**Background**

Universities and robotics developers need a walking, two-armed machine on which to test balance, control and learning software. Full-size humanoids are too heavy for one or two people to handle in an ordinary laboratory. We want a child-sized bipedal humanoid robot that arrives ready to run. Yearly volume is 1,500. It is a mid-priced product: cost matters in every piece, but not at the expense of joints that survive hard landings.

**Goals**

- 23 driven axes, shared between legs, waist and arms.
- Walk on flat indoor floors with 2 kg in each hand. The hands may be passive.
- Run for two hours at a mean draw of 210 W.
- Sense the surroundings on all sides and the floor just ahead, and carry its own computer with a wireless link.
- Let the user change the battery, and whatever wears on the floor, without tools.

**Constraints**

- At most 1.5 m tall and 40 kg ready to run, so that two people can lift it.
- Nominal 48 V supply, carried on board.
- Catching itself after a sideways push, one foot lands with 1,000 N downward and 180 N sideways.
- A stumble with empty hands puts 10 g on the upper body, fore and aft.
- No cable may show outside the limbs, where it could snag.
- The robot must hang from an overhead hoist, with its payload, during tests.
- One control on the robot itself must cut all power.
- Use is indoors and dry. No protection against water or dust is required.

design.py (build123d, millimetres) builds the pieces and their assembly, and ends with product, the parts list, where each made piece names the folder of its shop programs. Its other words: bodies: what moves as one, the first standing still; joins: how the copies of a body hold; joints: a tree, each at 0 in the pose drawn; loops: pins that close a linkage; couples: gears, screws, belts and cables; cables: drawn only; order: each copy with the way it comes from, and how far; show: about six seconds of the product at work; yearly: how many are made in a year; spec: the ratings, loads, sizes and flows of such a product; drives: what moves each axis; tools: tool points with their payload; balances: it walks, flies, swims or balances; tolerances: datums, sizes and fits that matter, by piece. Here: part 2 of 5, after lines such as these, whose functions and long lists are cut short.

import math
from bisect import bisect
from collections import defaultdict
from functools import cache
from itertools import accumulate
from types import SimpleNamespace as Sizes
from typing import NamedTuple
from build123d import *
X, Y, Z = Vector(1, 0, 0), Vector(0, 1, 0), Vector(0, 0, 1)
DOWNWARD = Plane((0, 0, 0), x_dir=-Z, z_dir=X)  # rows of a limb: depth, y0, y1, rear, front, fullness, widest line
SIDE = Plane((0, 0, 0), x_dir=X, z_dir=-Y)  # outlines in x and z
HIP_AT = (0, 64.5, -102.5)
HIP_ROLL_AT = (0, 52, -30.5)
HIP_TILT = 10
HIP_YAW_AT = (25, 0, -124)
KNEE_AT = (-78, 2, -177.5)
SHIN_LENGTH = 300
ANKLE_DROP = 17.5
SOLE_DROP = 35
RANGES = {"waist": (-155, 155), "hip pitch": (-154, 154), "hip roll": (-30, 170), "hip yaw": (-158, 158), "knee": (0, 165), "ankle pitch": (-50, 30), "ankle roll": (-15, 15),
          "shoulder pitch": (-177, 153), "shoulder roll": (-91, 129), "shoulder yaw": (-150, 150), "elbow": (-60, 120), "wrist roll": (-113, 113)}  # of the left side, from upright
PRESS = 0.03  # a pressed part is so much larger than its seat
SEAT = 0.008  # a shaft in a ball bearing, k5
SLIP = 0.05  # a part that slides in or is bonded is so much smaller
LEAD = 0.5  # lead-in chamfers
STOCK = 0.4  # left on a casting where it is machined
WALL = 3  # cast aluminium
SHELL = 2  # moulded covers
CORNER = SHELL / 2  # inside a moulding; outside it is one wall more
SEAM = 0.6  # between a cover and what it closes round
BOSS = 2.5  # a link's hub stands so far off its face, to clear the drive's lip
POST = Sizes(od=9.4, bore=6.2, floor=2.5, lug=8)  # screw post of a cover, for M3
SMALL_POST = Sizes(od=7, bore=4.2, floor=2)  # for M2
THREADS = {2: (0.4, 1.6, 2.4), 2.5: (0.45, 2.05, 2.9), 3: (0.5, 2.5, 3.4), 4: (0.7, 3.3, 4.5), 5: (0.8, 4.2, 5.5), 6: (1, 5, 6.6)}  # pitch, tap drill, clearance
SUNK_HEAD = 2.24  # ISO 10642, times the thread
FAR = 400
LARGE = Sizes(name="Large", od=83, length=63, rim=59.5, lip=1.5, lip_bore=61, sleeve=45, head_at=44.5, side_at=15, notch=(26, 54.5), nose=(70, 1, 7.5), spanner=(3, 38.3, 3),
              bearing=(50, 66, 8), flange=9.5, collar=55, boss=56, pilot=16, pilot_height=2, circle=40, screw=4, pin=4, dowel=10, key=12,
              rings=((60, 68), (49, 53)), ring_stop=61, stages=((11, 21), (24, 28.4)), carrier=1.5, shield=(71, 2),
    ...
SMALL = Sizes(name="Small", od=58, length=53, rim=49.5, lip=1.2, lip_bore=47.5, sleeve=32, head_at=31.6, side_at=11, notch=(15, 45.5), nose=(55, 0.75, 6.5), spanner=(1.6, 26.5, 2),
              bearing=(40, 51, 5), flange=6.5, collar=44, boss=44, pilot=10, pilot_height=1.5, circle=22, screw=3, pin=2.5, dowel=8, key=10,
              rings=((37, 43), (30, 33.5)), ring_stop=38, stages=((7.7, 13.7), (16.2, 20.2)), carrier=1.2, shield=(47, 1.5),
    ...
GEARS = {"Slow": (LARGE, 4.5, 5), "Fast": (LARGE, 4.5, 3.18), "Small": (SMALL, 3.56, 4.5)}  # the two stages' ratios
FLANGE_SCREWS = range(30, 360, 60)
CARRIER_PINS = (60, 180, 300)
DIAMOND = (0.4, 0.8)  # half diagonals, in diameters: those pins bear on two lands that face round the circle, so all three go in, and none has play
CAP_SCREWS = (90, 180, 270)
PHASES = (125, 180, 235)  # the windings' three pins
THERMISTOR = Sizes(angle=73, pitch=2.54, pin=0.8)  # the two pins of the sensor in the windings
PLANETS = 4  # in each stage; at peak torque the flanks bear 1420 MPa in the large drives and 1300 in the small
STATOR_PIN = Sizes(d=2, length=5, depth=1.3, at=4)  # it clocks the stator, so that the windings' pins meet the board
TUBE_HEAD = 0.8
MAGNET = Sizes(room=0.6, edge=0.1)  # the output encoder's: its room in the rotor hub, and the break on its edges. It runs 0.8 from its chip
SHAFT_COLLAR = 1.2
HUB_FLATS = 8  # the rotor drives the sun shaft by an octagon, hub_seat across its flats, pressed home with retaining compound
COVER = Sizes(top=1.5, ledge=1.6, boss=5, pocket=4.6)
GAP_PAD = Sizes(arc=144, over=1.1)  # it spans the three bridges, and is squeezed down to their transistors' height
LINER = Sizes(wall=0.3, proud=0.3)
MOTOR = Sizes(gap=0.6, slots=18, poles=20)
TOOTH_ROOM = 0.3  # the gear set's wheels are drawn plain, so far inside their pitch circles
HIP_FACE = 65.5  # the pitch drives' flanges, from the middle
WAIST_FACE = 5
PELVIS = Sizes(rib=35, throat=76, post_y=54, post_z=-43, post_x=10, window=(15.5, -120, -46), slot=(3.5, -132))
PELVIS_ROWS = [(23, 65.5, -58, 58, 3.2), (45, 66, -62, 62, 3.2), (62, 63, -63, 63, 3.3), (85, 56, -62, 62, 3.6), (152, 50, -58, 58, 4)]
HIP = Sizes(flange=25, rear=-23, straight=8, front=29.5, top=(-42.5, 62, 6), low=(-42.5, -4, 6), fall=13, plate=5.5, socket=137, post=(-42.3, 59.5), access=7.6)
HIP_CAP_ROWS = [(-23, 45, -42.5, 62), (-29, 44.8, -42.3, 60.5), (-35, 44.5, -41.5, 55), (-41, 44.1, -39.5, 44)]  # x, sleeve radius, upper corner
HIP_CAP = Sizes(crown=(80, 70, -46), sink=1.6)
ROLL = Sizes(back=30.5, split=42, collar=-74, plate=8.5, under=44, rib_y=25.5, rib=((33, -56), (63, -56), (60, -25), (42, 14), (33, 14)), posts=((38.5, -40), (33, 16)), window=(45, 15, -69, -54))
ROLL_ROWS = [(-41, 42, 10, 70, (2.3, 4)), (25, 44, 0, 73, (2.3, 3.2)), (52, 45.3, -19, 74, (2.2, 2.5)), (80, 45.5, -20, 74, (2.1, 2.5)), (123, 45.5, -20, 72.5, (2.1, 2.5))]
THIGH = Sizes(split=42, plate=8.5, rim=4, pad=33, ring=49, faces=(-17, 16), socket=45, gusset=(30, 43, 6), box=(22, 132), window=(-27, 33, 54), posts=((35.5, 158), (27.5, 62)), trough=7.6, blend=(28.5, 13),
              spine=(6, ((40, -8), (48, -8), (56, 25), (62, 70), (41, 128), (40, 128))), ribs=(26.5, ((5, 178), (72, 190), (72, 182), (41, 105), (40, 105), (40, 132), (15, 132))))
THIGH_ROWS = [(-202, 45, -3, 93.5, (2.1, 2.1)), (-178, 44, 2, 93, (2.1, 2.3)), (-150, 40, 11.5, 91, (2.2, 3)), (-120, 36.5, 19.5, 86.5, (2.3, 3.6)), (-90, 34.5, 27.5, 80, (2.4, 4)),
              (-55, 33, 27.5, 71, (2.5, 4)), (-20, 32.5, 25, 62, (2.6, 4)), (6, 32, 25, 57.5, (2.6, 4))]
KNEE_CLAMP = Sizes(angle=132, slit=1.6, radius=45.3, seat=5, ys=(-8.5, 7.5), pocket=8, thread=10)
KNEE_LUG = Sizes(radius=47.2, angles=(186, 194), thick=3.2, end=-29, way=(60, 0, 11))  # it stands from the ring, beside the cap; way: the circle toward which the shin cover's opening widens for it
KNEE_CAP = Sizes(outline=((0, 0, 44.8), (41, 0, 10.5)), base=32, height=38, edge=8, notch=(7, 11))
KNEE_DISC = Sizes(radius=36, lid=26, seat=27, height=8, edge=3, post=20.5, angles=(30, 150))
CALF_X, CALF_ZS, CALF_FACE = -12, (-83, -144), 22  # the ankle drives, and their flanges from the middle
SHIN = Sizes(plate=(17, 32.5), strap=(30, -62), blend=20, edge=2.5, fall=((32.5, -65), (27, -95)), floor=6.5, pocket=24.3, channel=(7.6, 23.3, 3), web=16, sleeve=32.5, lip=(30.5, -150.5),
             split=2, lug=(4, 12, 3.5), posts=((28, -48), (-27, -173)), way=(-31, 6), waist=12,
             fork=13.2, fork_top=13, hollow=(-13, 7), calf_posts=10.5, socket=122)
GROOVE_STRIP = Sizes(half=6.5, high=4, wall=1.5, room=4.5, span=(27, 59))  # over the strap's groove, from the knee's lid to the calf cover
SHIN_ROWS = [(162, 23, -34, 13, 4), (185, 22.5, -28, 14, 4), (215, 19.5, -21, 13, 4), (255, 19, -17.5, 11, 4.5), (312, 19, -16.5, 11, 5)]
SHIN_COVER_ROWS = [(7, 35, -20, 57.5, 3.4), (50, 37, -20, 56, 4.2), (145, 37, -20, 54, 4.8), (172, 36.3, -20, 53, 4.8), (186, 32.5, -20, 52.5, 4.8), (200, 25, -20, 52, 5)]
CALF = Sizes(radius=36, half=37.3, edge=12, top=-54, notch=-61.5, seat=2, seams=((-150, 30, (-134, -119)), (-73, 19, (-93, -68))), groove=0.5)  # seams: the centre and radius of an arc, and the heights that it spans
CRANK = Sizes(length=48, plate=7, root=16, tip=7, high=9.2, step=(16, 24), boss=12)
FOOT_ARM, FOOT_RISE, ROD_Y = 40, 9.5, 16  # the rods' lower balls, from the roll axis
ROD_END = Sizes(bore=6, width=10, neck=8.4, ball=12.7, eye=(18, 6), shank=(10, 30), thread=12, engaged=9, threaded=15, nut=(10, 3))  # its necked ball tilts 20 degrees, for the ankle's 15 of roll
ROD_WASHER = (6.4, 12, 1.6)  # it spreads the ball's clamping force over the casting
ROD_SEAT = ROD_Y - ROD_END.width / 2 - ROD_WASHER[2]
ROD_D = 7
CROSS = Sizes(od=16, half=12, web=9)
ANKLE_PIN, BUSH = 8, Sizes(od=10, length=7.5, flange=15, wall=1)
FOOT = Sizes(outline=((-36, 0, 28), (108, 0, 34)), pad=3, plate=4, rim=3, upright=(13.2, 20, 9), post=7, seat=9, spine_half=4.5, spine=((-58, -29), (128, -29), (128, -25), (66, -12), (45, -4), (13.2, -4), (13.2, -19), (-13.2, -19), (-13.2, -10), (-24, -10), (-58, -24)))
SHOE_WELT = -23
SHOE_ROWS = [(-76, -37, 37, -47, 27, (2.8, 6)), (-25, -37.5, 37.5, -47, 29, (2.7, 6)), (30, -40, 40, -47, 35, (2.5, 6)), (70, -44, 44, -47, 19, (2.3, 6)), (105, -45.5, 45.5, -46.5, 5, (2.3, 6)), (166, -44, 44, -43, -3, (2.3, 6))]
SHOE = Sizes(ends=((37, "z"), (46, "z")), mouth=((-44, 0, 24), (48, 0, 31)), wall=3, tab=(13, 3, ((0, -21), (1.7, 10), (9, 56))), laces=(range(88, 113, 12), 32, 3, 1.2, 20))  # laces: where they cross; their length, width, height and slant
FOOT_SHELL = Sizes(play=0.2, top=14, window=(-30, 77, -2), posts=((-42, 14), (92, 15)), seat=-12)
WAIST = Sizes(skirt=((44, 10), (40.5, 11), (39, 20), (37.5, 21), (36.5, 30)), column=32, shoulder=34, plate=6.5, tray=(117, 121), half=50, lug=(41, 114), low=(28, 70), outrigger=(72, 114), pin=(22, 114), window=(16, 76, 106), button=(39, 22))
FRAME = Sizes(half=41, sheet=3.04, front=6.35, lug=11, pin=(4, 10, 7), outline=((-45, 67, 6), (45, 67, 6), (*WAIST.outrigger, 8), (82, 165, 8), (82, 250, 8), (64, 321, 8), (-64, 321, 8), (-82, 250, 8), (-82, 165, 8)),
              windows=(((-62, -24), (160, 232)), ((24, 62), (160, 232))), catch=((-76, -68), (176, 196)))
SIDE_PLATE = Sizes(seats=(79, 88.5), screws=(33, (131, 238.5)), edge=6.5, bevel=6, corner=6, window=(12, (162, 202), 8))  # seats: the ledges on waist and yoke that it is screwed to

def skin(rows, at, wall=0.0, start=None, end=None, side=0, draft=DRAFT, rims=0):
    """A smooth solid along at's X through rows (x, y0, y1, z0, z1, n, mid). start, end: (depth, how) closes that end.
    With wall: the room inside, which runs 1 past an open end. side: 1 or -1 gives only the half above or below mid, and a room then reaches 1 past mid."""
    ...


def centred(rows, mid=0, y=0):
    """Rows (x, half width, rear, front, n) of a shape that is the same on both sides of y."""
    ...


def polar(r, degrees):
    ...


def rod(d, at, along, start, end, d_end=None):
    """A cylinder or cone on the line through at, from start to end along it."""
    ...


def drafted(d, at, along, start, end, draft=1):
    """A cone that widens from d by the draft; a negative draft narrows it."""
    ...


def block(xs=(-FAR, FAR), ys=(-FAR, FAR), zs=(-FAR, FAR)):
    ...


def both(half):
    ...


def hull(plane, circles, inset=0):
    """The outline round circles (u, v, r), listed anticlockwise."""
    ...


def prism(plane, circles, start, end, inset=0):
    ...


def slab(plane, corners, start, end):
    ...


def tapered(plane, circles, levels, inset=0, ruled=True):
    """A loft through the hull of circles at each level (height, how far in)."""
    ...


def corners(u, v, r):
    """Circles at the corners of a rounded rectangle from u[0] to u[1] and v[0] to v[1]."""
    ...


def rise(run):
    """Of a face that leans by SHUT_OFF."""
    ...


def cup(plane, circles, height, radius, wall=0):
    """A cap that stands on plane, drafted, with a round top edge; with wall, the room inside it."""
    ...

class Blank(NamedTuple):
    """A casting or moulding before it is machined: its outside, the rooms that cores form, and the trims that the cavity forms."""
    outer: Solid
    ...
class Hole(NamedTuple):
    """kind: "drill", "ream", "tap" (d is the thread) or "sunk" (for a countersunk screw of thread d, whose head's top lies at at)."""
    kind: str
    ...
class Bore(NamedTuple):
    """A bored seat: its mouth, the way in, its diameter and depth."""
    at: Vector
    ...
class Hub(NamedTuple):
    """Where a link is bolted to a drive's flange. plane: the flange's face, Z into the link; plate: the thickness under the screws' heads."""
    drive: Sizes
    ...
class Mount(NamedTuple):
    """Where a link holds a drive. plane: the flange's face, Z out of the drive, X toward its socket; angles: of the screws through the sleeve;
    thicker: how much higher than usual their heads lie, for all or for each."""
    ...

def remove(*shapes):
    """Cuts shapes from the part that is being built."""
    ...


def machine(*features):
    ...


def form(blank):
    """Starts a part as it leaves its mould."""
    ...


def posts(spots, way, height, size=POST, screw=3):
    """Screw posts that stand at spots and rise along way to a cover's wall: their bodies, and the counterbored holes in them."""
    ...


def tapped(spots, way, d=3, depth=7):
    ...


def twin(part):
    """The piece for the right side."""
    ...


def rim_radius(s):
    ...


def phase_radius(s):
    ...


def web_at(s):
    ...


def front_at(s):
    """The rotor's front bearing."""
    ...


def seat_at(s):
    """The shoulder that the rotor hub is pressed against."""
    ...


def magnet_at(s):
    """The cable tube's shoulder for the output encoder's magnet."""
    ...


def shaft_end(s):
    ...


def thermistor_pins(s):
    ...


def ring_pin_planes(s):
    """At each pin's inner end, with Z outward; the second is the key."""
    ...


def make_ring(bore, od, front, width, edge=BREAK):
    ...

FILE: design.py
def make_ball_ring(bearing, outer):
    bore, od, width = bearing
    split = bore + 0.32 * (od - bore)
    return make_ring(split + 0.1, od, -width, width) if outer else make_ring(bore, split, -width, width)


def make_stator_stack(s):
    with BuildPart() as part:
        add(make_ring(s.stator[0], s.stator[1] - SLIP, s.stack_at, s.stack))
        with BuildSketch(Plane.XY.offset(-s.stack_at)):
            with PolarLocations(s.stator[0] / 2, MOTOR.slots):
                Rectangle(2.4, 1.2)  # slot mouths between the teeth
            with Locations((s.stator[1] / 2, 0)):
                Rectangle(2 * (STATOR_PIN.depth + 0.2), STATOR_PIN.d + 2 * SLIP)  # keyway
        extrude(amount=-s.stack, mode=Mode.SUBTRACT)
    return part.part


def make_stator_windings(s):
    inner, outer = s.stator[0] / 2 + 1.3, s.shield[0] / 2 - 1
    with BuildPart() as part:
        with BuildSketch(Plane.XY.offset(-s.stack_at), Plane.XY.offset(-web_at(s) - s.coil)):
            Circle(outer)
            Circle(inner, mode=Mode.SUBTRACT)
        extrude(amount=s.coil)
        with BuildSketch(Plane.XY.offset(-s.stack_at + s.coil / 3), Plane.XY.offset(-web_at(s) - s.coil * 4 / 3)):
            with PolarLocations((inner + outer) / 2, MOTOR.slots):
                Rectangle(outer - inner + 2, 1)  # between the coils
        extrude(amount=s.coil, mode=Mode.SUBTRACT)
        add([rod(s.phase_pin, polar(phase_radius(s), a), -Z, web_at(s) + LEAD, s.board_at + s.board + 1) for a in PHASES])
        add([rod(THERMISTOR.pin, at, -Z, web_at(s) + LEAD, s.board_at + s.board + 1) for at in thermistor_pins(s)])
    return part.part


def make_magnet_rotor(s):
    outer = s.stator[0] / 2 - MOTOR.gap
    with BuildPart() as part:
        add(make_ring(s.rotor_bore, 2 * outer, s.stack_at, s.stack))
        with BuildSketch(Plane.XY.offset(-s.stack_at)):
            with PolarLocations(outer, MOTOR.poles):
                Rectangle(4, 0.5)  # between the magnets
        extrude(amount=-s.stack, mode=Mode.SUBTRACT)
    return part.part


def sun_diameter(gears, first):
    s, *ratios = GEARS[gears]
    return s.rings[first][0] / (ratios[not first] - 1)


def make_ring_gear(s):
    """One piece with the teeth of both stages."""
    (bore, od), (first_bore, first_od), start, (step, end) = *s.rings, s.stages[0][0], s.stages[1]
    with BuildPart() as part:
        with BuildSketch(Plane.XZ):
            Polygon((bore / 2, -start), (bore / 2, s.carrier - step), (first_bore / 2, s.carrier - step), (first_bore / 2, -end), (first_od / 2, -end), (first_od / 2, -step),
                    ((od - PRESS) / 2, -step), ((od - PRESS) / 2, -start), align=None)
        revolve(axis=Axis.Z)
        remove(*(plane * rod(s.pin + SLIP, (0, 0), Z, 0, s.dowel) for plane in ring_pin_planes(s)))
    return part.part


def make_sun_shaft(gears):
    s = GEARS[gears][0]
    sun, front, rear = sun_diameter(gears, True) / 2 - TOOTH_ROOM, (s.front_bearing[0] + SEAT) / 2, (s.rear_bearing[0] + SEAT) / 2
    start, end, bore = -s.stages[1][0] - TOOTH_ROOM, SHAFT_COLLAR - front_at(s), s.shaft_bore / 2
    with BuildPart() as part:
        with BuildSketch(Plane.XZ):
            Polygon((bore, start), (bore, -seat_at(s)), (rear, -seat_at(s)), (rear, -s.rear_at), (front, -s.rear_at),
                    (front, -front_at(s)), (front + 1, -front_at(s)), (front + 1, end), (sun, end), (sun, start), align=None)
        revolve(axis=Axis.Z)
        with BuildSketch(Plane.XY.offset(-seat_at(s))):
            RegularPolygon((s.hub_seat + PRESS) / 2, HUB_FLATS, major_radius=False)
            Circle(bore, mode=Mode.SUBTRACT)
        extrude(amount=seat_at(s) - shaft_end(s))
    return part.part


def make_carrier(gears, output):
    """A planet carrier with its planets. The first has the second sun; the output carrier is a cage of two plates, with three diamond pins that drive the flange."""
    s = GEARS[gears][0]
    ring, sun, last_sun, (start, end) = s.rings[not output][0], sun_diameter(gears, not output), sun_diameter(gears, False), s.stages[not output]
    with BuildPart() as part:
        with BuildSketch(Plane.XY.offset(-start)):
            Circle(ring / 2 - 1.5)
        extrude(amount=s.carrier)
        with BuildSketch(Plane.XY.offset(-start)):
            with PolarLocations((ring + sun) / 4, PLANETS):
                Circle((ring - sun) / 4 - TOOTH_ROOM)
        extrude(amount=start - end)
        if output:
            with BuildSketch(Plane.XY.offset(-end)):
                Circle(ring / 2 - 1.5)
                Circle(sun / 2 + LEAD, mode=Mode.SUBTRACT)
            extrude(amount=TOOTH_ROOM - s.carrier)
        with BuildSketch(Plane.XY.offset(s.carrier - start)):
            if output:
                with PolarLocations(s.circle / 2, len(CARRIER_PINS), CARRIER_PINS[0]):
                    Circle(s.pin / 2)
                    Polygon(*((DIAMOND[0] * s.pin * u, DIAMOND[1] * s.pin * v) for u, v in ((1, 0), (0, 1), (-1, 0), (0, -1))), mode=Mode.INTERSECT)
            else:
                Circle(last_sun / 2 - TOOTH_ROOM)
        extrude(amount=s.flange - 2 if output else start - s.carrier - s.stages[0][0] - TOOTH_ROOM)
        remove(rod(s.shaft_bore, (0, 0), Z, -s.length, 0))
    return part.part


def make_gap_pad(s):
    """It leads the transistors' heat into the cover."""
    (inner, outer), low, high = s.bridges, -s.board_at - s.board - GAP_PAD.over, COVER.top - s.length
    with BuildPart() as part:
        with BuildSketch(Plane((0, 0, 0), polar(1, 180 - GAP_PAD.arc / 2), polar(1, 90 - GAP_PAD.arc / 2))):
            Polygon((inner, low), (inner, high), (outer, high), (outer, low), align=None)
        revolve(axis=Axis.Z, revolution_arc=GAP_PAD.arc)
    return part.part


def make_liner(s):
    """It keeps the cable off the steel tube and its ends."""
    od = s.tube[0] - 2 * s.tube[1] - SLIP
    with BuildPart() as part:
        with BuildSketch(Plane.XY.offset(-s.tube_end - LINER.proud)):
            Circle(od / 2)
            Circle(od / 2 - LINER.wall, mode=Mode.SUBTRACT)
        extrude(amount=s.tube_end + s.pilot_height + TUBE_HEAD + 2 * LINER.proud)
    return part.part


def make_cable_bush(s):
    """It lines the board's hole, and gives the lead a round edge to bend over."""
    (wall, flange_height, radius), back = s.guide, s.board_at + s.board
    with BuildPart() as part:
        add(rod(s.board_hole - 2 * SLIP, (0, 0), -Z, s.board_at - 0.3, back))
        add(rod(s.board_hole + 2, (0, 0), -Z, back, back + flange_height))
        remove(rod(s.board_hole - 2 * wall, (0, 0), -Z, 0, s.length))
        fillet(part.edges().group_by(Axis.Z)[0].sort_by(SortBy.RADIUS)[0], radius)
    return part.part


def make_rotor_magnet(s):
    return make_ring(*s.rotor_magnet[:2], web_at(s) + s.web, s.rotor_magnet[2])


def make_output_magnet(s):
    return make_ring(s.tube_steps[2] + SLIP, s.output_magnet[0], magnet_at(s), s.output_magnet[1], MAGNET.edge)


def make_pin(d, length):
    with BuildPart() as part:
        Cylinder(d / 2, length, align=(Align.CENTER, Align.CENTER, Align.MIN))
        chamfer(part.edges().filter_by(GeomType.CIRCLE), d / 10)
    return part.part


def make_screw(standard, d, length):
    """ISO4762 cap head, ISO7380 button head, ISO10642 countersunk head, or a TAPPING pan head."""
    r, shank = d / 2, [(0, -length), (0.38 * d, -length), (d / 2, 0.12 * d - length)]
    if standard == "ISO4762":
        head, top = {2: 3.8, 3: 5.5, 4: 7, 5: 8.5, 6: 10}[d] / 2, d
        outline = [*shank, (r, 0), (head, 0), (head, 0.9 * d), (head - 0.08 * d, top)]
    elif standard == "ISO10642":
        head, top = d * SUNK_HEAD / 2, 0
        outline = [*shank, (r, r - head), (head, 0)]
    elif standard == "ISO7380":
        head, top = 0.95 * d, 0.55 * d
        outline = [*shank, (r, 0), (head, 0), (head, 0.08 * d), (0.75 * d, 0.35 * d), (0.4 * d, top)]
    else:
        head, top = 0.95 * d, 0.83 * d
        outline = [(0, -length), (0.1 * d, -length), (r, 0.8 * d - length), (r, 0), (head, 0), (head, 0.48 * d), (0.62 * d, top)]
    with BuildPart() as part:
        with BuildSketch(Plane.XZ):
            Polygon(*outline, (0, top), align=None)
        revolve(axis=Axis.Z)
        with BuildSketch(Plane.XY.offset(top)):
            RegularPolygon((0.4 if standard == "ISO4762" else 0.32) * d, 6, major_radius=False)
        extrude(amount=-0.45 * d, mode=Mode.SUBTRACT)
    return part.part


# ---------------------------------------------------------------- Pelvis and legs

HIP_MOUNT = Mount(LARGE, Plane((0, HIP_FACE, HIP_AT[2]), -X, Y), (45, 135, 225, 315))
WAIST_MOUNT = Mount(LARGE, Plane((0, 0, WAIST_FACE), -X, Z), (45, 135, 225, 315), LEAD)
PELVIS_BORES = [HIP_MOUNT.bore(LARGE.lip, -LARGE.length), HIP_MOUNT.bore(LARGE.lip, -LARGE.length).on(-1), WAIST_MOUNT.bore(LARGE.lip, -LARGE.length)]
PELVIS_POSTS = [Vector(PELVIS.post_x, y, PELVIS.post_z) for y in both(PELVIS.post_y)]
PELVIS_HOLES = [*HIP_MOUNT.holes(), *HIP_MOUNT.on(-1).holes(), *WAIST_MOUNT.holes(), *tapped(PELVIS_POSTS, -X, 3, 2 * PELVIS.post_x + 1)]


@cache
def pelvis_blank():
    hips = (0, 0, HIP_AT[2])
    with BuildPart() as outer:
        add(rod(2 * LARGE.sleeve, hips, Y, *both(HIP_FACE + LARGE.lip)))
        add(rod(2 * LARGE.sleeve + 2 * LEAD, (0, 0), Z, HIP_AT[2] + 2, WAIST_FACE + LARGE.lip) - rod(2 * LARGE.sleeve - 1, hips, Y, *both(FAR)))
        for at in PELVIS_POSTS:  # lugs for the covers
            add(prism(Plane.YZ, [(at.Y, at.Z, POST.lug / 2), (math.copysign(LARGE.sleeve - 3, at.Y), at.Z, POST.lug / 2)], *both(at.X)))
    left, right, waist = (bore.cast() + mount.keyway(LARGE.lip + 1) for bore, mount in zip(PELVIS_BORES, (HIP_MOUNT, HIP_MOUNT.on(-1), WAIST_MOUNT)))
    window = block((-FAR / 4, 0), both(PELVIS.window[0]), PELVIS.window[1:]) + block((-FAR / 4, 0), both(PELVIS.slot[0]), (PELVIS.slot[1], HIP_AT[2]))  # all three drives are plugged in through it
    return Blank(outer.part, {"left": left + rod(2 * PELVIS.rib, hips, Y, -LARGE.lip * 2, HIP_FACE), "right": right, "waist": waist + rod(PELVIS.throat, (0, 0), Z, HIP_AT[2], 0), "window": window})


def make_pelvis():
    with BuildPart() as pelvis:
        form(pelvis_blank())
        machine(*PELVIS_BORES, *PELVIS_HOLES)
    return pelvis.part


@cache
def pelvis_cover_blank():
    shape = dict(rows=centred(PELVIS_ROWS), at=DOWNWARD, start=(9, "flat"), end=(50, "keel"), side=1)
    bodies, holes = posts(PELVIS_POSTS, X, 60)
    rooms = {"inside": skin(**shape, wall=SHELL) - bodies,
             "hips": rod(2 * (LARGE.sleeve + SEAM), (0, 0, HIP_AT[2]), Y, *both(FAR / 4)), "waist": rod(2 * (LARGE.sleeve + LEAD + SEAM), (0, 0), Z, -35, 0)}
    return Blank(skin(**shape), rooms, tuple(holes))


def make_pelvis_cover():
    with BuildPart() as cover:
        form(pelvis_cover_blank())
    return cover.part


PITCH_IN_ROLL = (Pos(HIP_ROLL_AT) * Rot(0, -HIP_TILT, 0)).inverse().position
HIP_HUB = Hub(LARGE, Plane(PITCH_IN_ROLL + Y * (HIP_FACE - HIP_AT[1]), X, Y), HIP.plate)
ROLL_MOUNT = Mount(LARGE, Plane((HIP.flange, 0, 0), (0, *polar(1, HIP.socket)), X), (90, 135, 225, 270))
HIP_BORE = ROLL_MOUNT.bore(HIP.rear - HIP.flange, LARGE.lip)
HIP_POST = Vector(HIP.rear, *HIP.post)
HIP_ACCESS = [Hole("drill", Vector(h.at.X, LARGE.sleeve + 1, h.at.Z), -Y, HIP.access, 2 * LARGE.sleeve - 12) for h in HIP_HUB.holes()[1:]]  # for screw and driver
HIP_HOLES = [*ROLL_MOUNT.holes(), *tapped([HIP_POST], X), *HIP_ACCESS]


def hip_outline(x, sleeve, top_y, top_z, inset=0):
    return hull(Plane.YZ.offset(x), [(0, 0, sleeve), (top_y, top_z, HIP.top[2]), (top_y, *HIP.low[1:])], inset)


@cache
def hip_link_blank():
    def body(rear, front, sleeve, inset):
        """Straight at the rear; toward the front its upper corner falls away."""
        rows = [(HIP.straight + (front - HIP.straight) * k / 4, sleeve, HIP.top[0], HIP.top[1] - HIP.fall * (k / 4) ** 2) for k in range(5)]
        return Solid.make_loft([hip_outline(*row, inset) for row in rows]) + Solid.extrude(Face(hip_outline(*rows[0], inset)), X * (rear - HIP.straight))

    with BuildPart() as outer:
        add(body(HIP.rear, HIP.front, LARGE.sleeve, 0))
        add(HIP_HUB.cast(HIP.plate - LEAD))
    room = body(-FAR / 4, HIP.flange + LARGE.lip, LARGE.od / 2 - STOCK + WALL, WALL) - prism(Plane.YZ, [(*HIP.post, POST.lug / 2), (HIP.post[0] - 4, HIP.post[1] + 6, POST.lug)], HIP.rear, FAR)
    return Blank(outer.part, {"inside": room + rod(LARGE.lip_bore, (0, 0), X, 0, HIP.front + 1) + ROLL_MOUNT.keyway(HIP.rear - HIP.flange - 1)})


def make_left_hip_link():
    with BuildPart() as link:
        form(hip_link_blank())
        machine(HIP_BORE, HIP_HUB, *HIP_HOLES)
    return link.part


def make_right_hip_link():
    return twin(make_left_hip_link())


def cap_spots(s, plane):
    """Where a cap's two screws go into the rim of the drive that lies at plane."""
    return [plane.from_local_coords((*polar(rim_radius(s), a), -s.length)) for a in CAP_SCREWS[::2]]


@cache
def hip_cap_blank():
    def row(x):
        """On the curve through the rows."""
        shares = [math.prod((x - other[0]) / (one[0] - other[0]) for other in HIP_CAP_ROWS if other is not one) for one in HIP_CAP_ROWS]
        return [sum(share * size for share, size in zip(shares, sizes)) for sizes in list(zip(*HIP_CAP_ROWS))[1:]]

    def body(inset, sink):
        (wide, narrow, top), start, end, radius = HIP_CAP.crown, HIP_CAP_ROWS[0][0], HIP_CAP_ROWS[-1][0], CORNER + SHELL - inset
        side = [(start + (end + radius - start) * k / 3, 0) for k in range(4)]
        edge = [(end + radius - along, radius - across) for across, along in (polar(radius, a) for a in range(0, 76, 15))]
        with BuildPart() as part:
            for levels in (side, edge):
                add(Solid.make_loft([hip_outline(x + sink, *row(x), inset + more) for x, more in levels]))
            add(rod(wide - inset, (0, 0), -X, -end - sink - LEAD, -top - inset, narrow - inset))
            crown, ledge, _ = part.faces().filter_by(Plane.YZ).sort_by(Axis.X)
            fillet(ledge.inner_wires()[0].edges(), CORNER)
            fillet(crown.edges(), radius)
        return part.part

    bodies, holes = posts([HIP_POST], -X, 25)
    small_bodies, small_holes = posts(cap_spots(LARGE, ROLL_MOUNT.plane), -X, 10, SMALL_POST, 2)
    return Blank(body(0, 0), {"inside": body(SHELL, HIP_CAP.sink) - (bodies + small_bodies)}, (*holes, *small_holes))


def make_left_hip_cap():
    with BuildPart() as cap:
        form(hip_cap_blank())
    return cap.part


def make_right_hip_cap():
    return twin(make_left_hip_cap())


ROLL_HUB = Hub(LARGE, Plane((HIP.flange, 0, 0), Z, X), ROLL.plate)
YAW_MOUNT = Mount(LARGE, Plane(Vector(HIP_YAW_AT) + Z * BOSS, X, -Z), (90, 135, 225, 270), (0, LEAD, LEAD, 0))
ROLL_BORE = YAW_MOUNT.bore(LARGE.lip, -LARGE.length)
ROLL_POSTS = [Vector(ROLL.split, side * y, z) for y, z in ROLL.posts for side in (1, -1)]
ROLL_HOLES = [*YAW_MOUNT.holes(), *tapped(ROLL_POSTS, -X, 3, 6)]
ROLL_SKIN = dict(rows=centred(ROLL_ROWS, ROLL.split), at=DOWNWARD, start=(38, "dome"))


@cache
def roll_link_blank():
    floor = YAW_MOUNT.plane.origin.Z + LARGE.length + WALL
    ribs = [slab(SIDE, ROLL.rib, y - WALL / 2, y + WALL / 2) for y in both(ROLL.rib_y)]
    with BuildPart() as outer:
        add(skin(**ROLL_SKIN, side=-1))
        remove(block(xs=(-FAR, ROLL.back), zs=(ROLL.collar, FAR)))
        add(rod(2 * ROLL.under, (HIP_YAW_AT[0], 0), Z, ROLL_BORE.at.Z, floor) & block(xs=(ROLL.split - 1, FAR)))  # the sleeve's front lies under the cover
        add(ribs)
        add(ROLL_HUB.cast(ROLL.plate - 1))
    pocket = (skin(**ROLL_SKIN, side=-1, wall=WALL) & block(xs=(HIP.flange + ROLL.plate, FAR), zs=(floor, FAR))) - ribs - [rod(POST.lug, at, -X, 0, 20) for at in ROLL_POSTS]
    window = block((ROLL.window[0], FAR / 4), both(ROLL.window[1]), ROLL.window[2:])  # over the yaw drive's sockets
    return Blank(outer.part, {"pocket": pocket + window, "bore": ROLL_BORE.cast() + YAW_MOUNT.keyway(LARGE.lip + 1)})


def make_roll_link():
    with BuildPart() as link:
        form(roll_link_blank())
        machine(ROLL_BORE, ROLL_HUB, *ROLL_HOLES)
    return link.part


@cache
def roll_cover_blank():
    bodies, holes = posts(ROLL_POSTS, X, 30)
    return Blank(skin(**ROLL_SKIN, side=1), {"inside": skin(**ROLL_SKIN, side=1, wall=SHELL) - bodies}, tuple(holes))


def make_roll_cover():
    with BuildPart() as cover:
        form(roll_cover_blank())
    return cover.part


YAW_IN_KNEE = Plane((Pos(KNEE_AT) * Rot(0, HIP_TILT, 0)).inverse())
THIGH_Y = -KNEE_AT[1]
THIGH_HUB = Hub(LARGE, Plane(YAW_IN_KNEE.from_local_coords((0, 0, BOSS)), YAW_IN_KNEE.x_dir, -YAW_IN_KNEE.z_dir), THIGH.plate)
KNEE_MOUNT = Mount(LARGE, Plane((0, THIGH.faces[1] - LARGE.lip, 0), SIDE.from_local_coords(polar(1, THIGH.socket)), Y), (90, 135), THIGH.ring - LARGE.sleeve)
KNEE_BORE = KNEE_MOUNT.bore(LARGE.lip, THIGH.faces[0] - KNEE_MOUNT.plane.origin.Y - LEAD)
KNEE_CAP_PLANE = Plane(KNEE_MOUNT.plane.origin - Y * KNEE_CAP.base, KNEE_MOUNT.plane.x_dir, -Y)
KNEE_SLIT = Plane((0, 0, 0), SIDE.from_local_coords(polar(1, KNEE_CLAMP.angle)), SIDE.from_local_coords(polar(1, KNEE_CLAMP.angle + 90)))
KNEE_SCREWS = [KNEE_SLIT.from_local_coords((KNEE_CLAMP.radius, 0, KNEE_CLAMP.seat)) + Y * y for y in KNEE_CLAMP.ys]
THIGH_POSTS = [Vector(THIGH.split, THIGH_Y + side * y, z) for y, z in THIGH.posts for side in (1, -1)]
THIGH_HOLES = [*KNEE_MOUNT.holes(), *tapped(THIGH_POSTS, -X, 3, 6)]


def above_yaw(depth):
    return YAW_IN_KNEE * block(both(FAR / 2), both(FAR / 2), (-depth, FAR / 4))


def knee_cap_room():
    return prism(KNEE_CAP_PLANE, KNEE_CAP.outline, KNEE_CAP_PLANE.origin.Y - THIGH.faces[0], FAR / 4, -SEAM)


def clamp_cutters(slit, reach, size, screws):
    """A slit along the plane's X out to reach, and screws that draw it shut: clearance hole and thread."""
    way = -slit.z_dir
    cuts = [slit * block((reach / 2, reach), both(FAR / 8), both(size.slit / 2))]
    for at in screws:
        cuts += [rod(THREADS[3][2], at, way, 0, size.seat), Hole("tap", at + way * size.seat, way, 3, size.thread).cutter()]
    return cuts


def troughs(wall):
    """In the box's front, for a straight driver on the hub's two rear screws."""
    spots = [polar(LARGE.circle / 2, a) for a in FLANGE_SCREWS[2:4]]
    return [prism(THIGH_HUB.plane, [(u, v, THIGH.trough / 2), (u + 15, v, THIGH.trough / 2)], THIGH.plate + 30, THIGH.plate + 100, -wall) for u, v in spots]


@cache
def thigh_blank():
    """A closed box carries the hip's twist down to the knee ring; two ribs hang it from the hub."""
    rows, (low, high) = centred(THIGH_ROWS, THIGH.split - 1, THIGH_Y), THIGH.box
    pad = prism(THIGH_HUB.plane, [(0, 0, THIGH.pad), (-2 * THIGH.pad, 0, THIGH.pad + 1)], BOSS + 1, THIGH.plate)
    ribs = [slab(SIDE, THIGH.ribs[1], y - THIGH_Y - WALL / 2, y - THIGH_Y + WALL / 2) for y in both(THIGH.ribs[0])]
    ring = prism(SIDE, [(0, 0, THIGH.ring), THIGH.gusset], -THIGH.faces[1], -THIGH.faces[0])
    spine = slab(SIDE, THIGH.spine[1], -THIGH_Y - THIGH.spine[0] / 2, -THIGH_Y + THIGH.spine[0] / 2)
    back, radius = THIGH.blend
    blend = block((back - radius, back + 1), THIGH.faces, (THIGH.ring - 2, THIGH.ring + radius)) - rod(2 * radius, (back - radius, 0, THIGH.ring + radius), Y, *both(FAR / 8))
    with BuildPart() as outer:
        add(skin(rows, DOWNWARD))
        remove(above_yaw(0), block(xs=(THIGH.split, FAR)) - above_yaw(THIGH.rim), block(zs=(-FAR, low)), block(ys=(-FAR, THIGH.faces[0]), zs=(-FAR, THIGH.window[1])))  # the cover takes the front's place
        add([ring, blend, spine, *(part & block(xs=(THIGH.split - 1, FAR)) for part in (pad, *ribs))])
        add(THIGH_HUB.cast(flare=0.8))
        add(prism(SIDE, [(*polar(KNEE_LUG.radius, a), KNEE_LUG.thick / 2) for a in KNEE_LUG.angles], 0, -KNEE_LUG.end))
    channel = (skin(rows, DOWNWARD, wall=WALL + LEAD) & block(xs=(-FAR, THIGH.split + 1))) - above_yaw(THIGH.rim) - ring - pad - ribs - [rod(POST.lug, at, -X, 0, FAR) for at in THIGH_POSTS]
    box = (channel & block(xs=(-FAR, THIGH.split - WALL), zs=(low - 4, high))) + block((THIGH.split - WALL - 1, THIGH.split + 4), (THIGH.window[0], THIGH.faces[0]), (low, THIGH.window[2]))  # the cable leaves for the knee cap here
    inner_side = knee_cap_room() + rod(LARGE.od - 2 * STOCK, (0, 0), Y, -FAR / 8, THIGH.faces[1])
    outer_side = rod(LARGE.od + 3, (0, 0), Y, THIGH.faces[1], FAR / 4) + KNEE_MOUNT.keyway(LARGE.lip + 1)
    return Blank(outer.part, {"channel": (channel & block(zs=(high, FAR))) + troughs(0), "box": box - troughs(WALL), "inner side": inner_side, "outer side": outer_side})


def make_left_thigh():
    with BuildPart() as thigh:
        form(thigh_blank())
        machine(KNEE_BORE, THIGH_HUB, *THIGH_HOLES)
        remove(*clamp_cutters(KNEE_SLIT, THIGH.ring + 1, KNEE_CLAMP, KNEE_SCREWS))
        remove(*(prism(KNEE_SLIT.shift_origin(at - KNEE_SLIT.z_dir * KNEE_CLAMP.seat), [(u, 0, KNEE_CLAMP.pocket / 2) for u in (1, 10)], KNEE_CLAMP.seat, THIGH.ring) for at in KNEE_SCREWS))  # for the heads
    return thigh.part


def make_right_thigh():
    return twin(make_left_thigh())


@cache
def thigh_cover_blank():
    shape = dict(rows=centred(THIGH_ROWS, THIGH.split, THIGH_Y), at=DOWNWARD, side=1)
    bodies, holes = posts(THIGH_POSTS, X, 45)
    return Blank(skin(**shape), {"inside": skin(**shape, wall=SHELL) - bodies, "top": above_yaw(THIGH.rim + SEAM / 2), "cap": knee_cap_room()}, tuple(holes))


def make_left_thigh_cover():
    with BuildPart() as cover:
        form(thigh_cover_blank())
    return cover.part


def make_right_thigh_cover():
    return twin(make_left_thigh_cover())


def drive_cap_blank(s, size):
    """A cap over a drive's rear, with a duct along its side for the cable."""
    spots = [(*polar(rim_radius(s), a), s.length - size.base) for a in CAP_SCREWS[::2]]
    bodies, holes = posts(spots, Z, 10, SMALL_POST, 2)
    rooms = {"inside": cup(Plane.XY, size.outline, size.height, size.edge, SHELL) - bodies}
    if size.notch:
        rooms["notch"] = prism(Plane.YZ, [(0, -2, size.notch[0] / 2 + 1), (0, size.notch[1] - size.notch[0] / 2, size.notch[0] / 2)], s.od / 2, s.od)
    return Blank(cup(Plane.XY, size.outline, size.height, size.edge), rooms, tuple(holes))


@cache
def knee_cap_blank():
    return drive_cap_blank(LARGE, KNEE_CAP)

def make_knee_cap():
    with BuildPart() as cap:
        form(knee_cap_blank())
    return cap.part


def lid_blank(outline, size, spots, *post):
    """A shallow lid over a hub's screws."""
    bodies, holes = posts(spots, Z, size.height, *post)
    return Blank(cup(Plane.XY, outline, size.height, size.edge), {"inside": cup(Plane.XY, outline, size.height, size.edge, SHELL) - bodies}, tuple(holes))


KNEE_DISC_PLANE = Plane((0, KNEE_DISC.seat, 0), -X, Y)
KNEE_DISC_SPOTS = [polar(KNEE_DISC.post, a) for a in KNEE_DISC.angles]


@cache
def knee_lid_blank():
    return lid_blank([(0, 0, KNEE_DISC.lid)], KNEE_DISC, KNEE_DISC_SPOTS)


def make_knee_lid():
    with BuildPart() as lid:
        form(knee_lid_blank())
    return lid.part


CALF_MIDDLE = sum(CALF_ZS) / 2
SHIN_DOWN = Vector(CALF_X, 0, CALF_ZS[0]).normalized()
SHIN_HUB = Hub(LARGE, Plane(KNEE_MOUNT.plane.origin, Z, Y), SHIN.floor)
ANKLE_MOUNTS = [Mount(SMALL, Plane((CALF_X, -CALF_FACE, CALF_ZS[0]), Z, -Y), (90, 270, 45), SHIN.sleeve - SMALL.sleeve),
                Mount(SMALL, Plane((CALF_X, CALF_FACE, CALF_ZS[1]), SIDE.from_local_coords(polar(1, SHIN.socket)), Y), (135, 270, 315), (LEAD, 3.2, 2.1))]
SHIN_BORES = [Bore(Vector(CALF_X, y, z), -Y, SMALL.od, y + SHIN.lip[0] + LEAD) for y, z in zip((SHIN.plate[1], SHIN.lip[0]), CALF_ZS)]
SHIN_POSTS = [Vector(x, y, z) for x, (y, z) in zip((SHIN.strap[0], SHIN.lug[1]), SHIN.posts)]  # on the strap's edge and on a lug: each lies clear of the crank on its side
CALF_POSTS = [Vector(CALF_X - SHIN.sleeve, y, CALF_MIDDLE) for y in both(SHIN.calf_posts)]
SHIN_HOLES = [*ANKLE_MOUNTS[0].holes(), *ANKLE_MOUNTS[1].holes(), *tapped(SHIN_POSTS, -X, 2, 5), *tapped(CALF_POSTS, X),
              *tapped(map(KNEE_DISC_PLANE.from_local_coords, KNEE_DISC_SPOTS), -Y, 3, 6.5), Hole("ream", Vector(0, 20, -SHIN_LENGTH), -Y, ANKLE_PIN - 0.02, 40)]


def shin_strap():
    """It carries the robot from the knee's hub to the upper ankle drive's sleeve: blended into both, and falling away beyond the sleeve's crown."""
    (inner, outer), (half, end), (top, low) = SHIN.plate, SHIN.strap, SHIN.fall
    with BuildPart() as strap:
        with BuildSketch(SIDE.offset(-inner)) as outline:
            Circle(KNEE_DISC.radius)
            add(Face(hull(Plane.XY, [(0, 0, half), (0, end, half)])))
            with Locations((CALF_X, CALF_ZS[0])):
                Circle(SHIN.sleeve)
            rounds = ((0, 0, KNEE_DISC.radius), (CALF_X, CALF_ZS[0], SHIN.sleeve))
            fillet([at for at in outline.vertices() if any(math.isclose(math.dist((at.X, at.Y), (u, v)), r) for u, v, r in rounds) and math.isclose(math.hypot(at.X, min(at.Y - end, 0)), half)], SHIN.blend)
        extrude(amount=inner - outer)
        fillet(strap.faces().sort_by(Axis.Y)[-1].edges(), SHIN.edge)
        remove(slab(Plane.YZ, [top, low, (low[0], -FAR), (outer + 1, -FAR), (outer + 1, top[1])], *both(FAR / 4)))
    return strap.part


@cache
def shin_blank():
    upper, lower = ((CALF_X, z, SHIN.sleeve) for z in CALF_ZS)
    inner, (wide, bed, radius), (_, y, z) = SHIN.plate[0], SHIN.channel, SHIN_POSTS[1]
    with BuildPart() as outer:
        add(prism(SIDE, [upper, lower], -inner, SHIN.web) & block((-FAR, SHIN.waist)))  # the web, cut back for the rod ends
        add([prism(SIDE, [sleeve], -inner, SHIN.web) for sleeve in (upper, lower)])
        add(shin_strap())
        add(SHIN_HUB.cast(flare=2.5))
        lip = tapered(SIDE, [(*lower[:2], CALF.radius - SEAM / 2)], [(-SHIN.lip[0], 4), (0, 0), (SHIN.lip[0], 4)], ruled=False)
        add(lip & block(xs=(-FAR, SHIN.split - SEAM), zs=(-FAR, SHIN.lip[1])))  # the calf's lower lip
        add(skin(centred(SHIN_ROWS, -2), DOWNWARD, end=(12, "y"), draft=0))
        add(block(SHIN.lug[:2], (y + SHIN.lug[1], y - SHIN.lug[2] + 1), (z - SHIN.lug[2], z + SHIN.lug[2])))  # for the front cover
        remove(block((KNEE_DISC.radius - SEAM / 2, FAR)))  # a flat for the gate
        floor = SHIN_HUB.plane.origin.Y + SHIN.floor
        lugs_in = [rod(POST.lug, KNEE_DISC_PLANE.from_local_coords(at), -Y, 0, FAR) for at in KNEE_DISC_SPOTS]
        remove(rod(2 * SHIN.pocket, (0, 0), Y, floor, FAR) - lugs_in, rod(2 * (KNEE_DISC.lid + SEAM), (0, 0), Y, KNEE_DISC.seat, FAR))
        remove(prism(Plane((0, 0, 0), Y, SHIN_DOWN), corners((bed, FAR / 8), both(wide / 2), radius), 0, -CALF_ZS[0]))  # for the ankle drives' two leads
        remove(*(rod(SMALL.od - 2 * STOCK, bore.at, Y, *both(FAR)) for bore in SHIN_BORES), rod(SHIN.way[1], (SHIN.way[0], 0, CALF_MIDDLE), Y, *both(FAR)))
    hollow = prism(Plane.XY, corners(SHIN.hollow, both(SHIN.fork), 3), -FAR, CALF_ZS[1] - SMALL.od / 3) + block(both(FAR / 8), both(SHIN.fork), (-FAR, SHIN.fork_top - SHIN_LENGTH))
    upper_key, lower_key = (mount.keyway(-SMALL.length - 1) for mount in ANKLE_MOUNTS)
    return Blank(outer.part, {"hollow": hollow, "keyway": lower_key}, (upper_key,))


def make_left_shin():
    with BuildPart() as shin:
        form(shin_blank())
        machine(*SHIN_BORES, SHIN_HUB, *SHIN_HOLES)
    return shin.part


def make_right_shin():
    return twin(make_left_shin())


GROOVE_PLANE = Plane((0, SHIN.plate[1], 0), Y, SHIN_DOWN)  # on the strap's face: out, across, down


def make_groove_strip():
    """It closes the strap's groove over the ankle drives' leads. One of them rises under it, to pass over the upper drive."""
    size = GROOVE_STRIP
    with BuildPart() as strip:
        add(prism(Plane.XY, corners(both(size.high), both(size.half), 2), *size.span) & block((0, FAR)))
        remove(block((-1, size.high - size.wall), both(size.room), (0, FAR)))
    return strip.part


@cache
def shin_cover_blank():
    shape = dict(rows=centred(SHIN_COVER_ROWS, SHIN.split), at=DOWNWARD, side=1, draft=1)
    bodies, holes = posts(SHIN_POSTS, X, 40, SMALL_POST, 2)
    span = -THIGH.faces[0], FAR / 4
    cap = prism(SIDE, [(0, 0, KNEE_CAP.outline[0][2] + 1), KNEE_LUG.way], *span) & rod(2 * (THIGH.ring + SEAM), (0, 0), -Y, *span)  # it widens in front, where the thigh's lug passes
    rooms = {"inside": skin(**shape, wall=SHELL) - bodies, "cap": cap, "lid": rod(2 * (KNEE_DISC.radius + SEAM), (0, 0), Y, THIGH.faces[1], FAR / 4)}
    low, far = LEAD - SHIN_COVER_ROWS[-1][0], SHIN.split + FAR / 4
    end = slab(SIDE, [(SHIN.split, low), (far, low + rise(FAR / 4)), (far, low - FAR / 8), (SHIN.split, low - FAR / 8)], *both(FAR / 4))  # its lower edge leans
    return Blank(skin(**shape), rooms, (*holes, end))


def make_left_shin_cover():
    with BuildPart() as cover:
        form(shin_cover_blank())
    return cover.part


def make_right_shin_cover():
    return twin(make_left_shin_cover())


@cache
def calf_cover_blank():
    def body(wall):
        flare = 100 * math.tan(math.radians(1))
        side = prism(SIDE, [(CALF_X, CALF_ZS[0], CALF.radius), (CALF_X, CALF_ZS[1], CALF.radius), (CALF_X + 100, CALF_MIDDLE, CALF.radius + CALF_ZS[0] - CALF_MIDDLE + rise(100))], *both(FAR / 8), wall)
        x, y = CALF_X - CALF.radius + CALF.edge - LEAD, CALF.half - CALF.edge - (CALF.radius - CALF_X) * flare / 100
        plan = prism(Plane.XY, [(x, y, CALF.edge), (x, -y, CALF.edge), (x + 100, -y - flare, CALF.edge), (x + 100, y + flare, CALF.edge)], -FAR, 0, wall)
        return side & plan & block(xs=(-FAR, SHIN.split - SEAM / 2 + bool(wall)))

    bodies, holes = posts(CALF_POSTS, -X, 5, Sizes(od=POST.od, bore=POST.bore, floor=CALF.seat))
    window = tapered(Plane.YZ, corners(both(SHIN.lip[0] + SEAM), (-FAR / 2, SHIN.lip[1] + SEAM), 2), [(SHIN.split, 0), (CALF_X - 2 * CALF.radius, -1.5)])
    rear = CALF_X - 2 * CALF.radius, CALF_X - CALF.radius + CALF.edge
    seams = [((rod(2 * r + 1, (0, 0, z), X, *rear) - rod(2 * r - 1, (0, 0, z), X, *rear)) & block(zs=span)) - body(CALF.groove) for z, r, span in CALF.seams]
    top = slab(SIDE, [(SHIN.split + 2, CALF.top - 2.5), (SHIN.split + 2, 0), (SHIN.split - 98, 0), (SHIN.split - 98, CALF.top - 2.5 + rise(100))], *both(FAR / 8))
    notch = tapered(Plane.YZ, corners((SHIN.web, FAR / 4), (CALF.notch, 0), 2), [(SHIN.split + 2, 1.5), (SHIN.split - 78, 1.5 - rise(80))])  # the strap passes one of the two; their edges lean
    return Blank(body(0), {"inside": body(SHELL) - bodies, "top": top}, (*holes, window, *seams, notch, notch.mirror(Plane.XZ)))


def make_calf_cover():
    with BuildPart() as cover:
        form(calf_cover_blank())
    return cover.part


CRANK_HUB = Hub(SMALL, Plane.XY, CRANK.plate)
CRANK_SEAT = Vector(CRANK.length, 0, ROD_Y + ROD_END.width / 2 + ROD_WASHER[2] - CALF_FACE)
CRANK_HOLES = tapped([CRANK_SEAT], Z, ROD_END.bore, CRANK.high + 2)


@cache
def crank_blank():
    """A straight arm that clears the drive's cap, and thickens beyond the screws' heads."""
    end, (start, full) = CRANK.length + CRANK.tip + 1, CRANK.step
    with BuildPart() as outer:
        add(prism(Plane.XY, [(0, 0, CRANK.root), (CRANK.length, 0, CRANK.tip)], BOSS, CRANK.high))
        add(slab(SIDE, [(0, 0), (end, 0), (end, CRANK.plate - 1), (CRANK.length + 3, CRANK.high), (full, CRANK.high), (start, CRANK.plate), (0, CRANK.plate)], *both(end)), mode=Mode.INTERSECT)
        add(rod(CRANK.boss, CRANK_SEAT, Z, -STOCK, BOSS, CRANK.boss + 1.5))
        add(CRANK_HUB.cast(CRANK.plate))
    return Blank(outer.part, {})


def make_crank():
    with BuildPart() as crank:
        form(crank_blank())
        remove(rod(CRANK.boss + 2, CRANK_SEAT, Z, -1, 0))
        machine(CRANK_HUB, *CRANK_HOLES)
    return crank.part


def foot_ball(pitch):
    """The rods' lower balls as (x, z) in the shin."""
    return Vector(0, -SHIN_LENGTH) + Vector(FOOT_ARM, FOOT_RISE - ANKLE_DROP).rotate(Axis.Z, -pitch)


def rod_centres(k):
    """From the crank's ball to the foot's, for the upper (0) or lower (1) drive: the crank is level in the middle of the ankle's travel."""
    return round(CALF_ZS[k] - sum(foot_ball(pitch).Y for pitch in RANGES["ankle pitch"]) / 2)


def rod_outline(k):
    """Half of a rod, from its end to the middle."""
    thread, half = ROD_END.threaded, rod_centres(k) / 2 - ROD_END.shank[1] + ROD_END.engaged
    r = ROD_END.bore / 2
    return [(r - LEAD, half), (r, half - LEAD), (r, half - thread + 1.5), (r - 0.7, half - thread + 1.5), (r - 0.7, half - thread), (ROD_D / 2, half - thread), (ROD_D / 2, 0)]


def ankle_rod(k):
    half = rod_outline(k)
    with BuildPart() as part:
        with BuildSketch(Plane.XZ):
            Polygon((0, -half[0][1]), *((r, -z) for r, z in half[:-1]), *half[-2::-1], (0, half[0][1]), align=None)
        revolve(axis=Axis.Z)
    return part.part


def make_long_rod():
    return ankle_rod(0)


def make_short_rod():
    return ankle_rod(1)


CROSS_HOLES = [Hole("ream", Vector(0, CROSS.half, 0), -Y, BUSH.od, 2 * CROSS.half + 1), Hole("ream", Vector(CROSS.half, 0, -ANKLE_DROP), -X, BUSH.od, 2 * CROSS.half + 1)]


@cache
def cross_blank():
    with BuildPart() as outer:
        add(rod(CROSS.od, (0, 0), Y, *both(CROSS.half)))
        add(rod(CROSS.od, (0, 0, -ANKLE_DROP), X, *both(CROSS.half)))
        add(block(both(CROSS.web / 2 + 2), both(CROSS.web / 2 + 2), (-ANKLE_DROP, 0)))
    return Blank(outer.part, {})


def make_ankle_cross():
    with BuildPart() as cross:
        form(cross_blank())
        machine(*CROSS_HOLES)
    return cross.part


FOOT_TOE = FOOT.outline[1][0] + FOOT.outline[1][2] - LEAD
FOOT_SEATS = [Vector(FOOT_ARM, y, FOOT_RISE) for y in both(ROD_SEAT)]
FOOT_POSTS = [Vector(x, side * y, FOOT_SHELL.seat) for x, y in FOOT_SHELL.posts for side in (1, -1)]
FOOT_HOLES = [Hole("ream", Vector(-FOOT.upright[1], 0, 0), X, ANKLE_PIN - 0.02, FOOT.upright[1] + FOOT_ARM + FOOT.post + 1), *tapped(FOOT_SEATS[:1], Y, ROD_END.bore, 2 * ROD_SEAT + 2), *tapped(FOOT_POSTS, -Z)]


@cache
def foot_blank():
    bottom = FOOT.pad - SOLE_DROP
    near, far, radius = FOOT.upright
    with BuildPart() as outer:
        add(prism(Plane.XY, FOOT.outline, bottom, bottom + FOOT.plate + FOOT.rim))
        remove(prism(Plane.XY, FOOT.outline, bottom + FOOT.plate, 0, FOOT.rim))
        add(slab(SIDE, FOOT.spine, *both(FOOT.spine_half)))
        add([drafted(POST.lug, at, -Z, 0, at.Z - bottom - 1) for at in FOOT_POSTS])  # for the shell
        for ends in ((near, far), (-far, -near)):  # the fork for the roll pin
            add(prism(Plane.YZ, [(0, 0, radius), (-radius - 4, bottom + 3, 2), (radius + 4, bottom + 3, 2)], *ends))
        post = prism(SIDE, [(FOOT_ARM, FOOT_RISE, FOOT.post), (far + 1, -1, FOOT.post), (far + 1, bottom, FOOT.post), (FOOT_ARM, bottom, FOOT.post)], *both(FOOT.post))  # for the rods
        add((post + prism(SIDE, [(FOOT_ARM, z, FOOT.post - LEAD) for z in (FOOT_RISE, bottom)], *both(ROD_SEAT + STOCK))) & block(zs=(bottom, FAR)))
        remove(block((FOOT_TOE, FAR)))  # a flat for the gate
    return Blank(outer.part, {})


def make_foot():
    with BuildPart() as foot:
        form(foot_blank())
        remove(*(block((at.X - FOOT.post, FAR), (at.Y, 2 * at.Y), (at.Z - FOOT.seat, FAR)) for at in FOOT_SEATS))
        machine(*FOOT_HOLES)
    return foot.part


def make_foot_pad():
    with BuildPart() as pad:
        extrude(Face(hull(Plane.XY, FOOT.outline)), FOOT.pad, dir=Z)
    return pad.part


SHOE_SKIN = dict(rows=[(*row, SHOE_WELT) for row in SHOE_ROWS], at=Plane.XY, start=SHOE.ends[0], end=SHOE.ends[1], draft=0)


@cache
def foot_shell_blank():
    """It fills the shoe, whose laces grip its instep and whose counter grips its heel. It is open for the ankle, its pins and the rods."""
    shape, wall, (rear, front, low) = SHOE_SKIN | dict(side=1, draft=1), SHOE.wall + FOOT_SHELL.play, FOOT_SHELL.window
    bodies, holes = posts(FOOT_POSTS, Z, FOOT_SHELL.top - FOOT_SHELL.seat)
    window = prism(SIDE, [(rear + 6, low + 6, 6), (front - 6, low + 6, 6), (front - 4, FAR / 8, 6), (rear + 4, FAR / 8, 6)], *both(FAR / 8))

    def body(inset, floor):
        """Flat over the heel, with a round edge that runs out in the window."""
        top = FOOT_SHELL.top - inset
        with BuildPart() as part:
            add(skin(**shape, wall=wall + inset) & block(zs=(floor, top)))
            remove(slab(SIDE, [(rear + 3, top + 1), (rear + 6, top - 5), (front - 20, top - 5), (front - 17, top + 1)], *both(FAR / 8)))
            heel = part.faces().filter_by(Plane.XY).group_by(Axis.Z)[-1].sort_by(Axis.X)[0]
            fillet(heel.edges().filter_by(lambda edge: edge.center().X < rear), CORNER + SHELL - inset)
        return part.part

    inside = body(SHELL, -FAR) - bodies
    return Blank(body(0, SHOE_WELT + FOOT_SHELL.play), {"inside": inside}, (*holes, window - inside))


def make_foot_shell():
    with BuildPart() as shell:
        form(foot_shell_blank())
    return shell.part


# Bought parts of the legs


def make_shoe_sole():
    with BuildPart() as sole:
        add(skin(**SHOE_SKIN, side=-1))
        remove(prism(Plane.XY, FOOT.outline, -SOLE_DROP, 0))
    return sole.part


def make_shoe_upper():
    (wide, thick, strap), (xs, long, broad, high, slant), heel = SHOE.tab, SHOE.laces, SHOE_ROWS[0][0]
    with BuildPart() as laces:
        with BuildSketch(Plane.XY.offset(SHOE_WELT / 2)):
            with Locations([(x, 0) for x in xs]):
                for angle in both(slant):
                    SlotOverall(long, broad, rotation=90 + angle)
        extrude(amount=FAR / 8)
        add(Pos(0, 0, high) * skin(**SHOE_SKIN, side=1), mode=Mode.INTERSECT)
    with BuildPart() as upper:
        add(skin(**SHOE_SKIN, side=1))
        add(laces.part)
        remove(skin(**SHOE_SKIN, side=1, wall=SHOE.wall))
        remove(prism(Plane.XY, SHOE.mouth, 0, FAR))
        for ends in zip(strap, strap[1:]):  # the strap up the heel, and its pull tab
            add(prism(SIDE, [(heel + x, z, thick / 2) for x, z in ends], *both(wide / 2)))
    return upper.part


def make_rod_end():
    with BuildPart() as eye:
        add(rod(ROD_END.eye[0], (0, 0), Y, *both(ROD_END.eye[1] / 2)))
        add(rod(ROD_END.shank[0], (0, 0), -Z, ROD_END.eye[0] * 0.7, ROD_END.shank[1]))
        add(rod(ROD_END.eye[1] - LEAD, (0, 0), -Z, ROD_END.eye[0] * 0.4, ROD_END.eye[0] * 0.7, ROD_END.shank[0]))
        remove(rod(ROD_END.bore, (0, 0), -Z, ROD_END.shank[1] - ROD_END.thread, ROD_END.shank[1]))
        Sphere(ROD_END.ball / 2 + PRESS, rotation=(90, 0, 0), mode=Mode.SUBTRACT)
    return eye.part


def make_rod_end_ball():
    with BuildPart() as ball:
        Sphere(ROD_END.ball / 2, rotation=(90, 0, 0))
        add(block(ys=both(ROD_END.width / 2)), mode=Mode.INTERSECT)
        add(rod(ROD_END.neck, (0, 0), Y, *both(ROD_END.width / 2)))
        remove(rod(ROD_END.bore, (0, 0), Y, *both(ROD_END.width)))
    return ball.part


def make_bush():
    with BuildPart() as bush:
        add(rod(BUSH.flange, (0, 0), Z, 0, BUSH.wall))
        add(rod(BUSH.od + PRESS, (0, 0), Z, BUSH.wall - BUSH.length, 0))
        remove(rod(ANKLE_PIN + SLIP, (0, 0), Z, *both(BUSH.length)))
    return bush.part


def make_jam_nut():
    with BuildPart() as nut:
        with BuildSketch():
            RegularPolygon(ROD_END.nut[0] / 2, 6, major_radius=False)
            Circle(ROD_END.bore / 2, mode=Mode.SUBTRACT)
        extrude(amount=ROD_END.nut[1])
    return nut.part


# ---------------------------------------------------------------- Torso

PLATE_X, FRONT_X = FRAME.half + FRAME.sheet, FRAME.half + FRAME.front  # the outer faces of the back plate and of the front plate
WAIST_HUB = Hub(LARGE, Plane((0, 0, WAIST_FACE), X, Z), WAIST.plate)


def pair(x, y, z):
    return [Vector(x, side * y, z) for side in (1, -1)]


def mirrored(*spots):
    return [(side * y, z) for y, z in spots for side in (1, -1)]


def lug_holes(y, z, d, depth):
    """Tapped from both ends of a pair of lugs that span the frame."""
    return [hole for end in (1, -1) for hole in tapped(pair(end * FRAME.half, y, z), X * -end, d, depth)]


def lugs(y, z, d=FRAME.lug):
    return [rod(d, at, X, *both(FRAME.half + STOCK)) for at in pair(0, y, z)]


def side_holes(level):
    """For the side plate, in the waist's ledge (0) or the yoke's (1)."""
    (inner, outer), (half, zs) = SIDE_PLATE.seats, SIDE_PLATE.screws
    return tapped([(x, outer, zs[level]) for x in both(half)], -Y, 5, outer - inner + 2)


def lug_ends():
    """They are milled to length: the plates bear on them alone."""
    return [block((end * FRAME.half, end * FAR), zs=(WAIST.shoulder, FAR)) for end in (1, -1)]


def pin_holes(y, z):
    """For two dowels that locate the front plate."""
    return [Hole("ream", at, -X, FRAME.pin[0] - 0.02, FRAME.pin[2] + 1) for at in pair(FRAME.half, y, z)]


WAIST_BUTTONS = [Hole("tap", Vector(end * WAIST.button[0], 0, WAIST.button[1]), X * -end, 4, 7) for end in (1, -1)]  # screw heads stand here
WAIST_HOLES = [*lug_holes(*WAIST.lug, 5, 11), *lug_holes(*WAIST.low, 5, 11), *lug_holes(*WAIST.outrigger, 5, 11)[::2], *side_holes(0), *WAIST_BUTTONS]
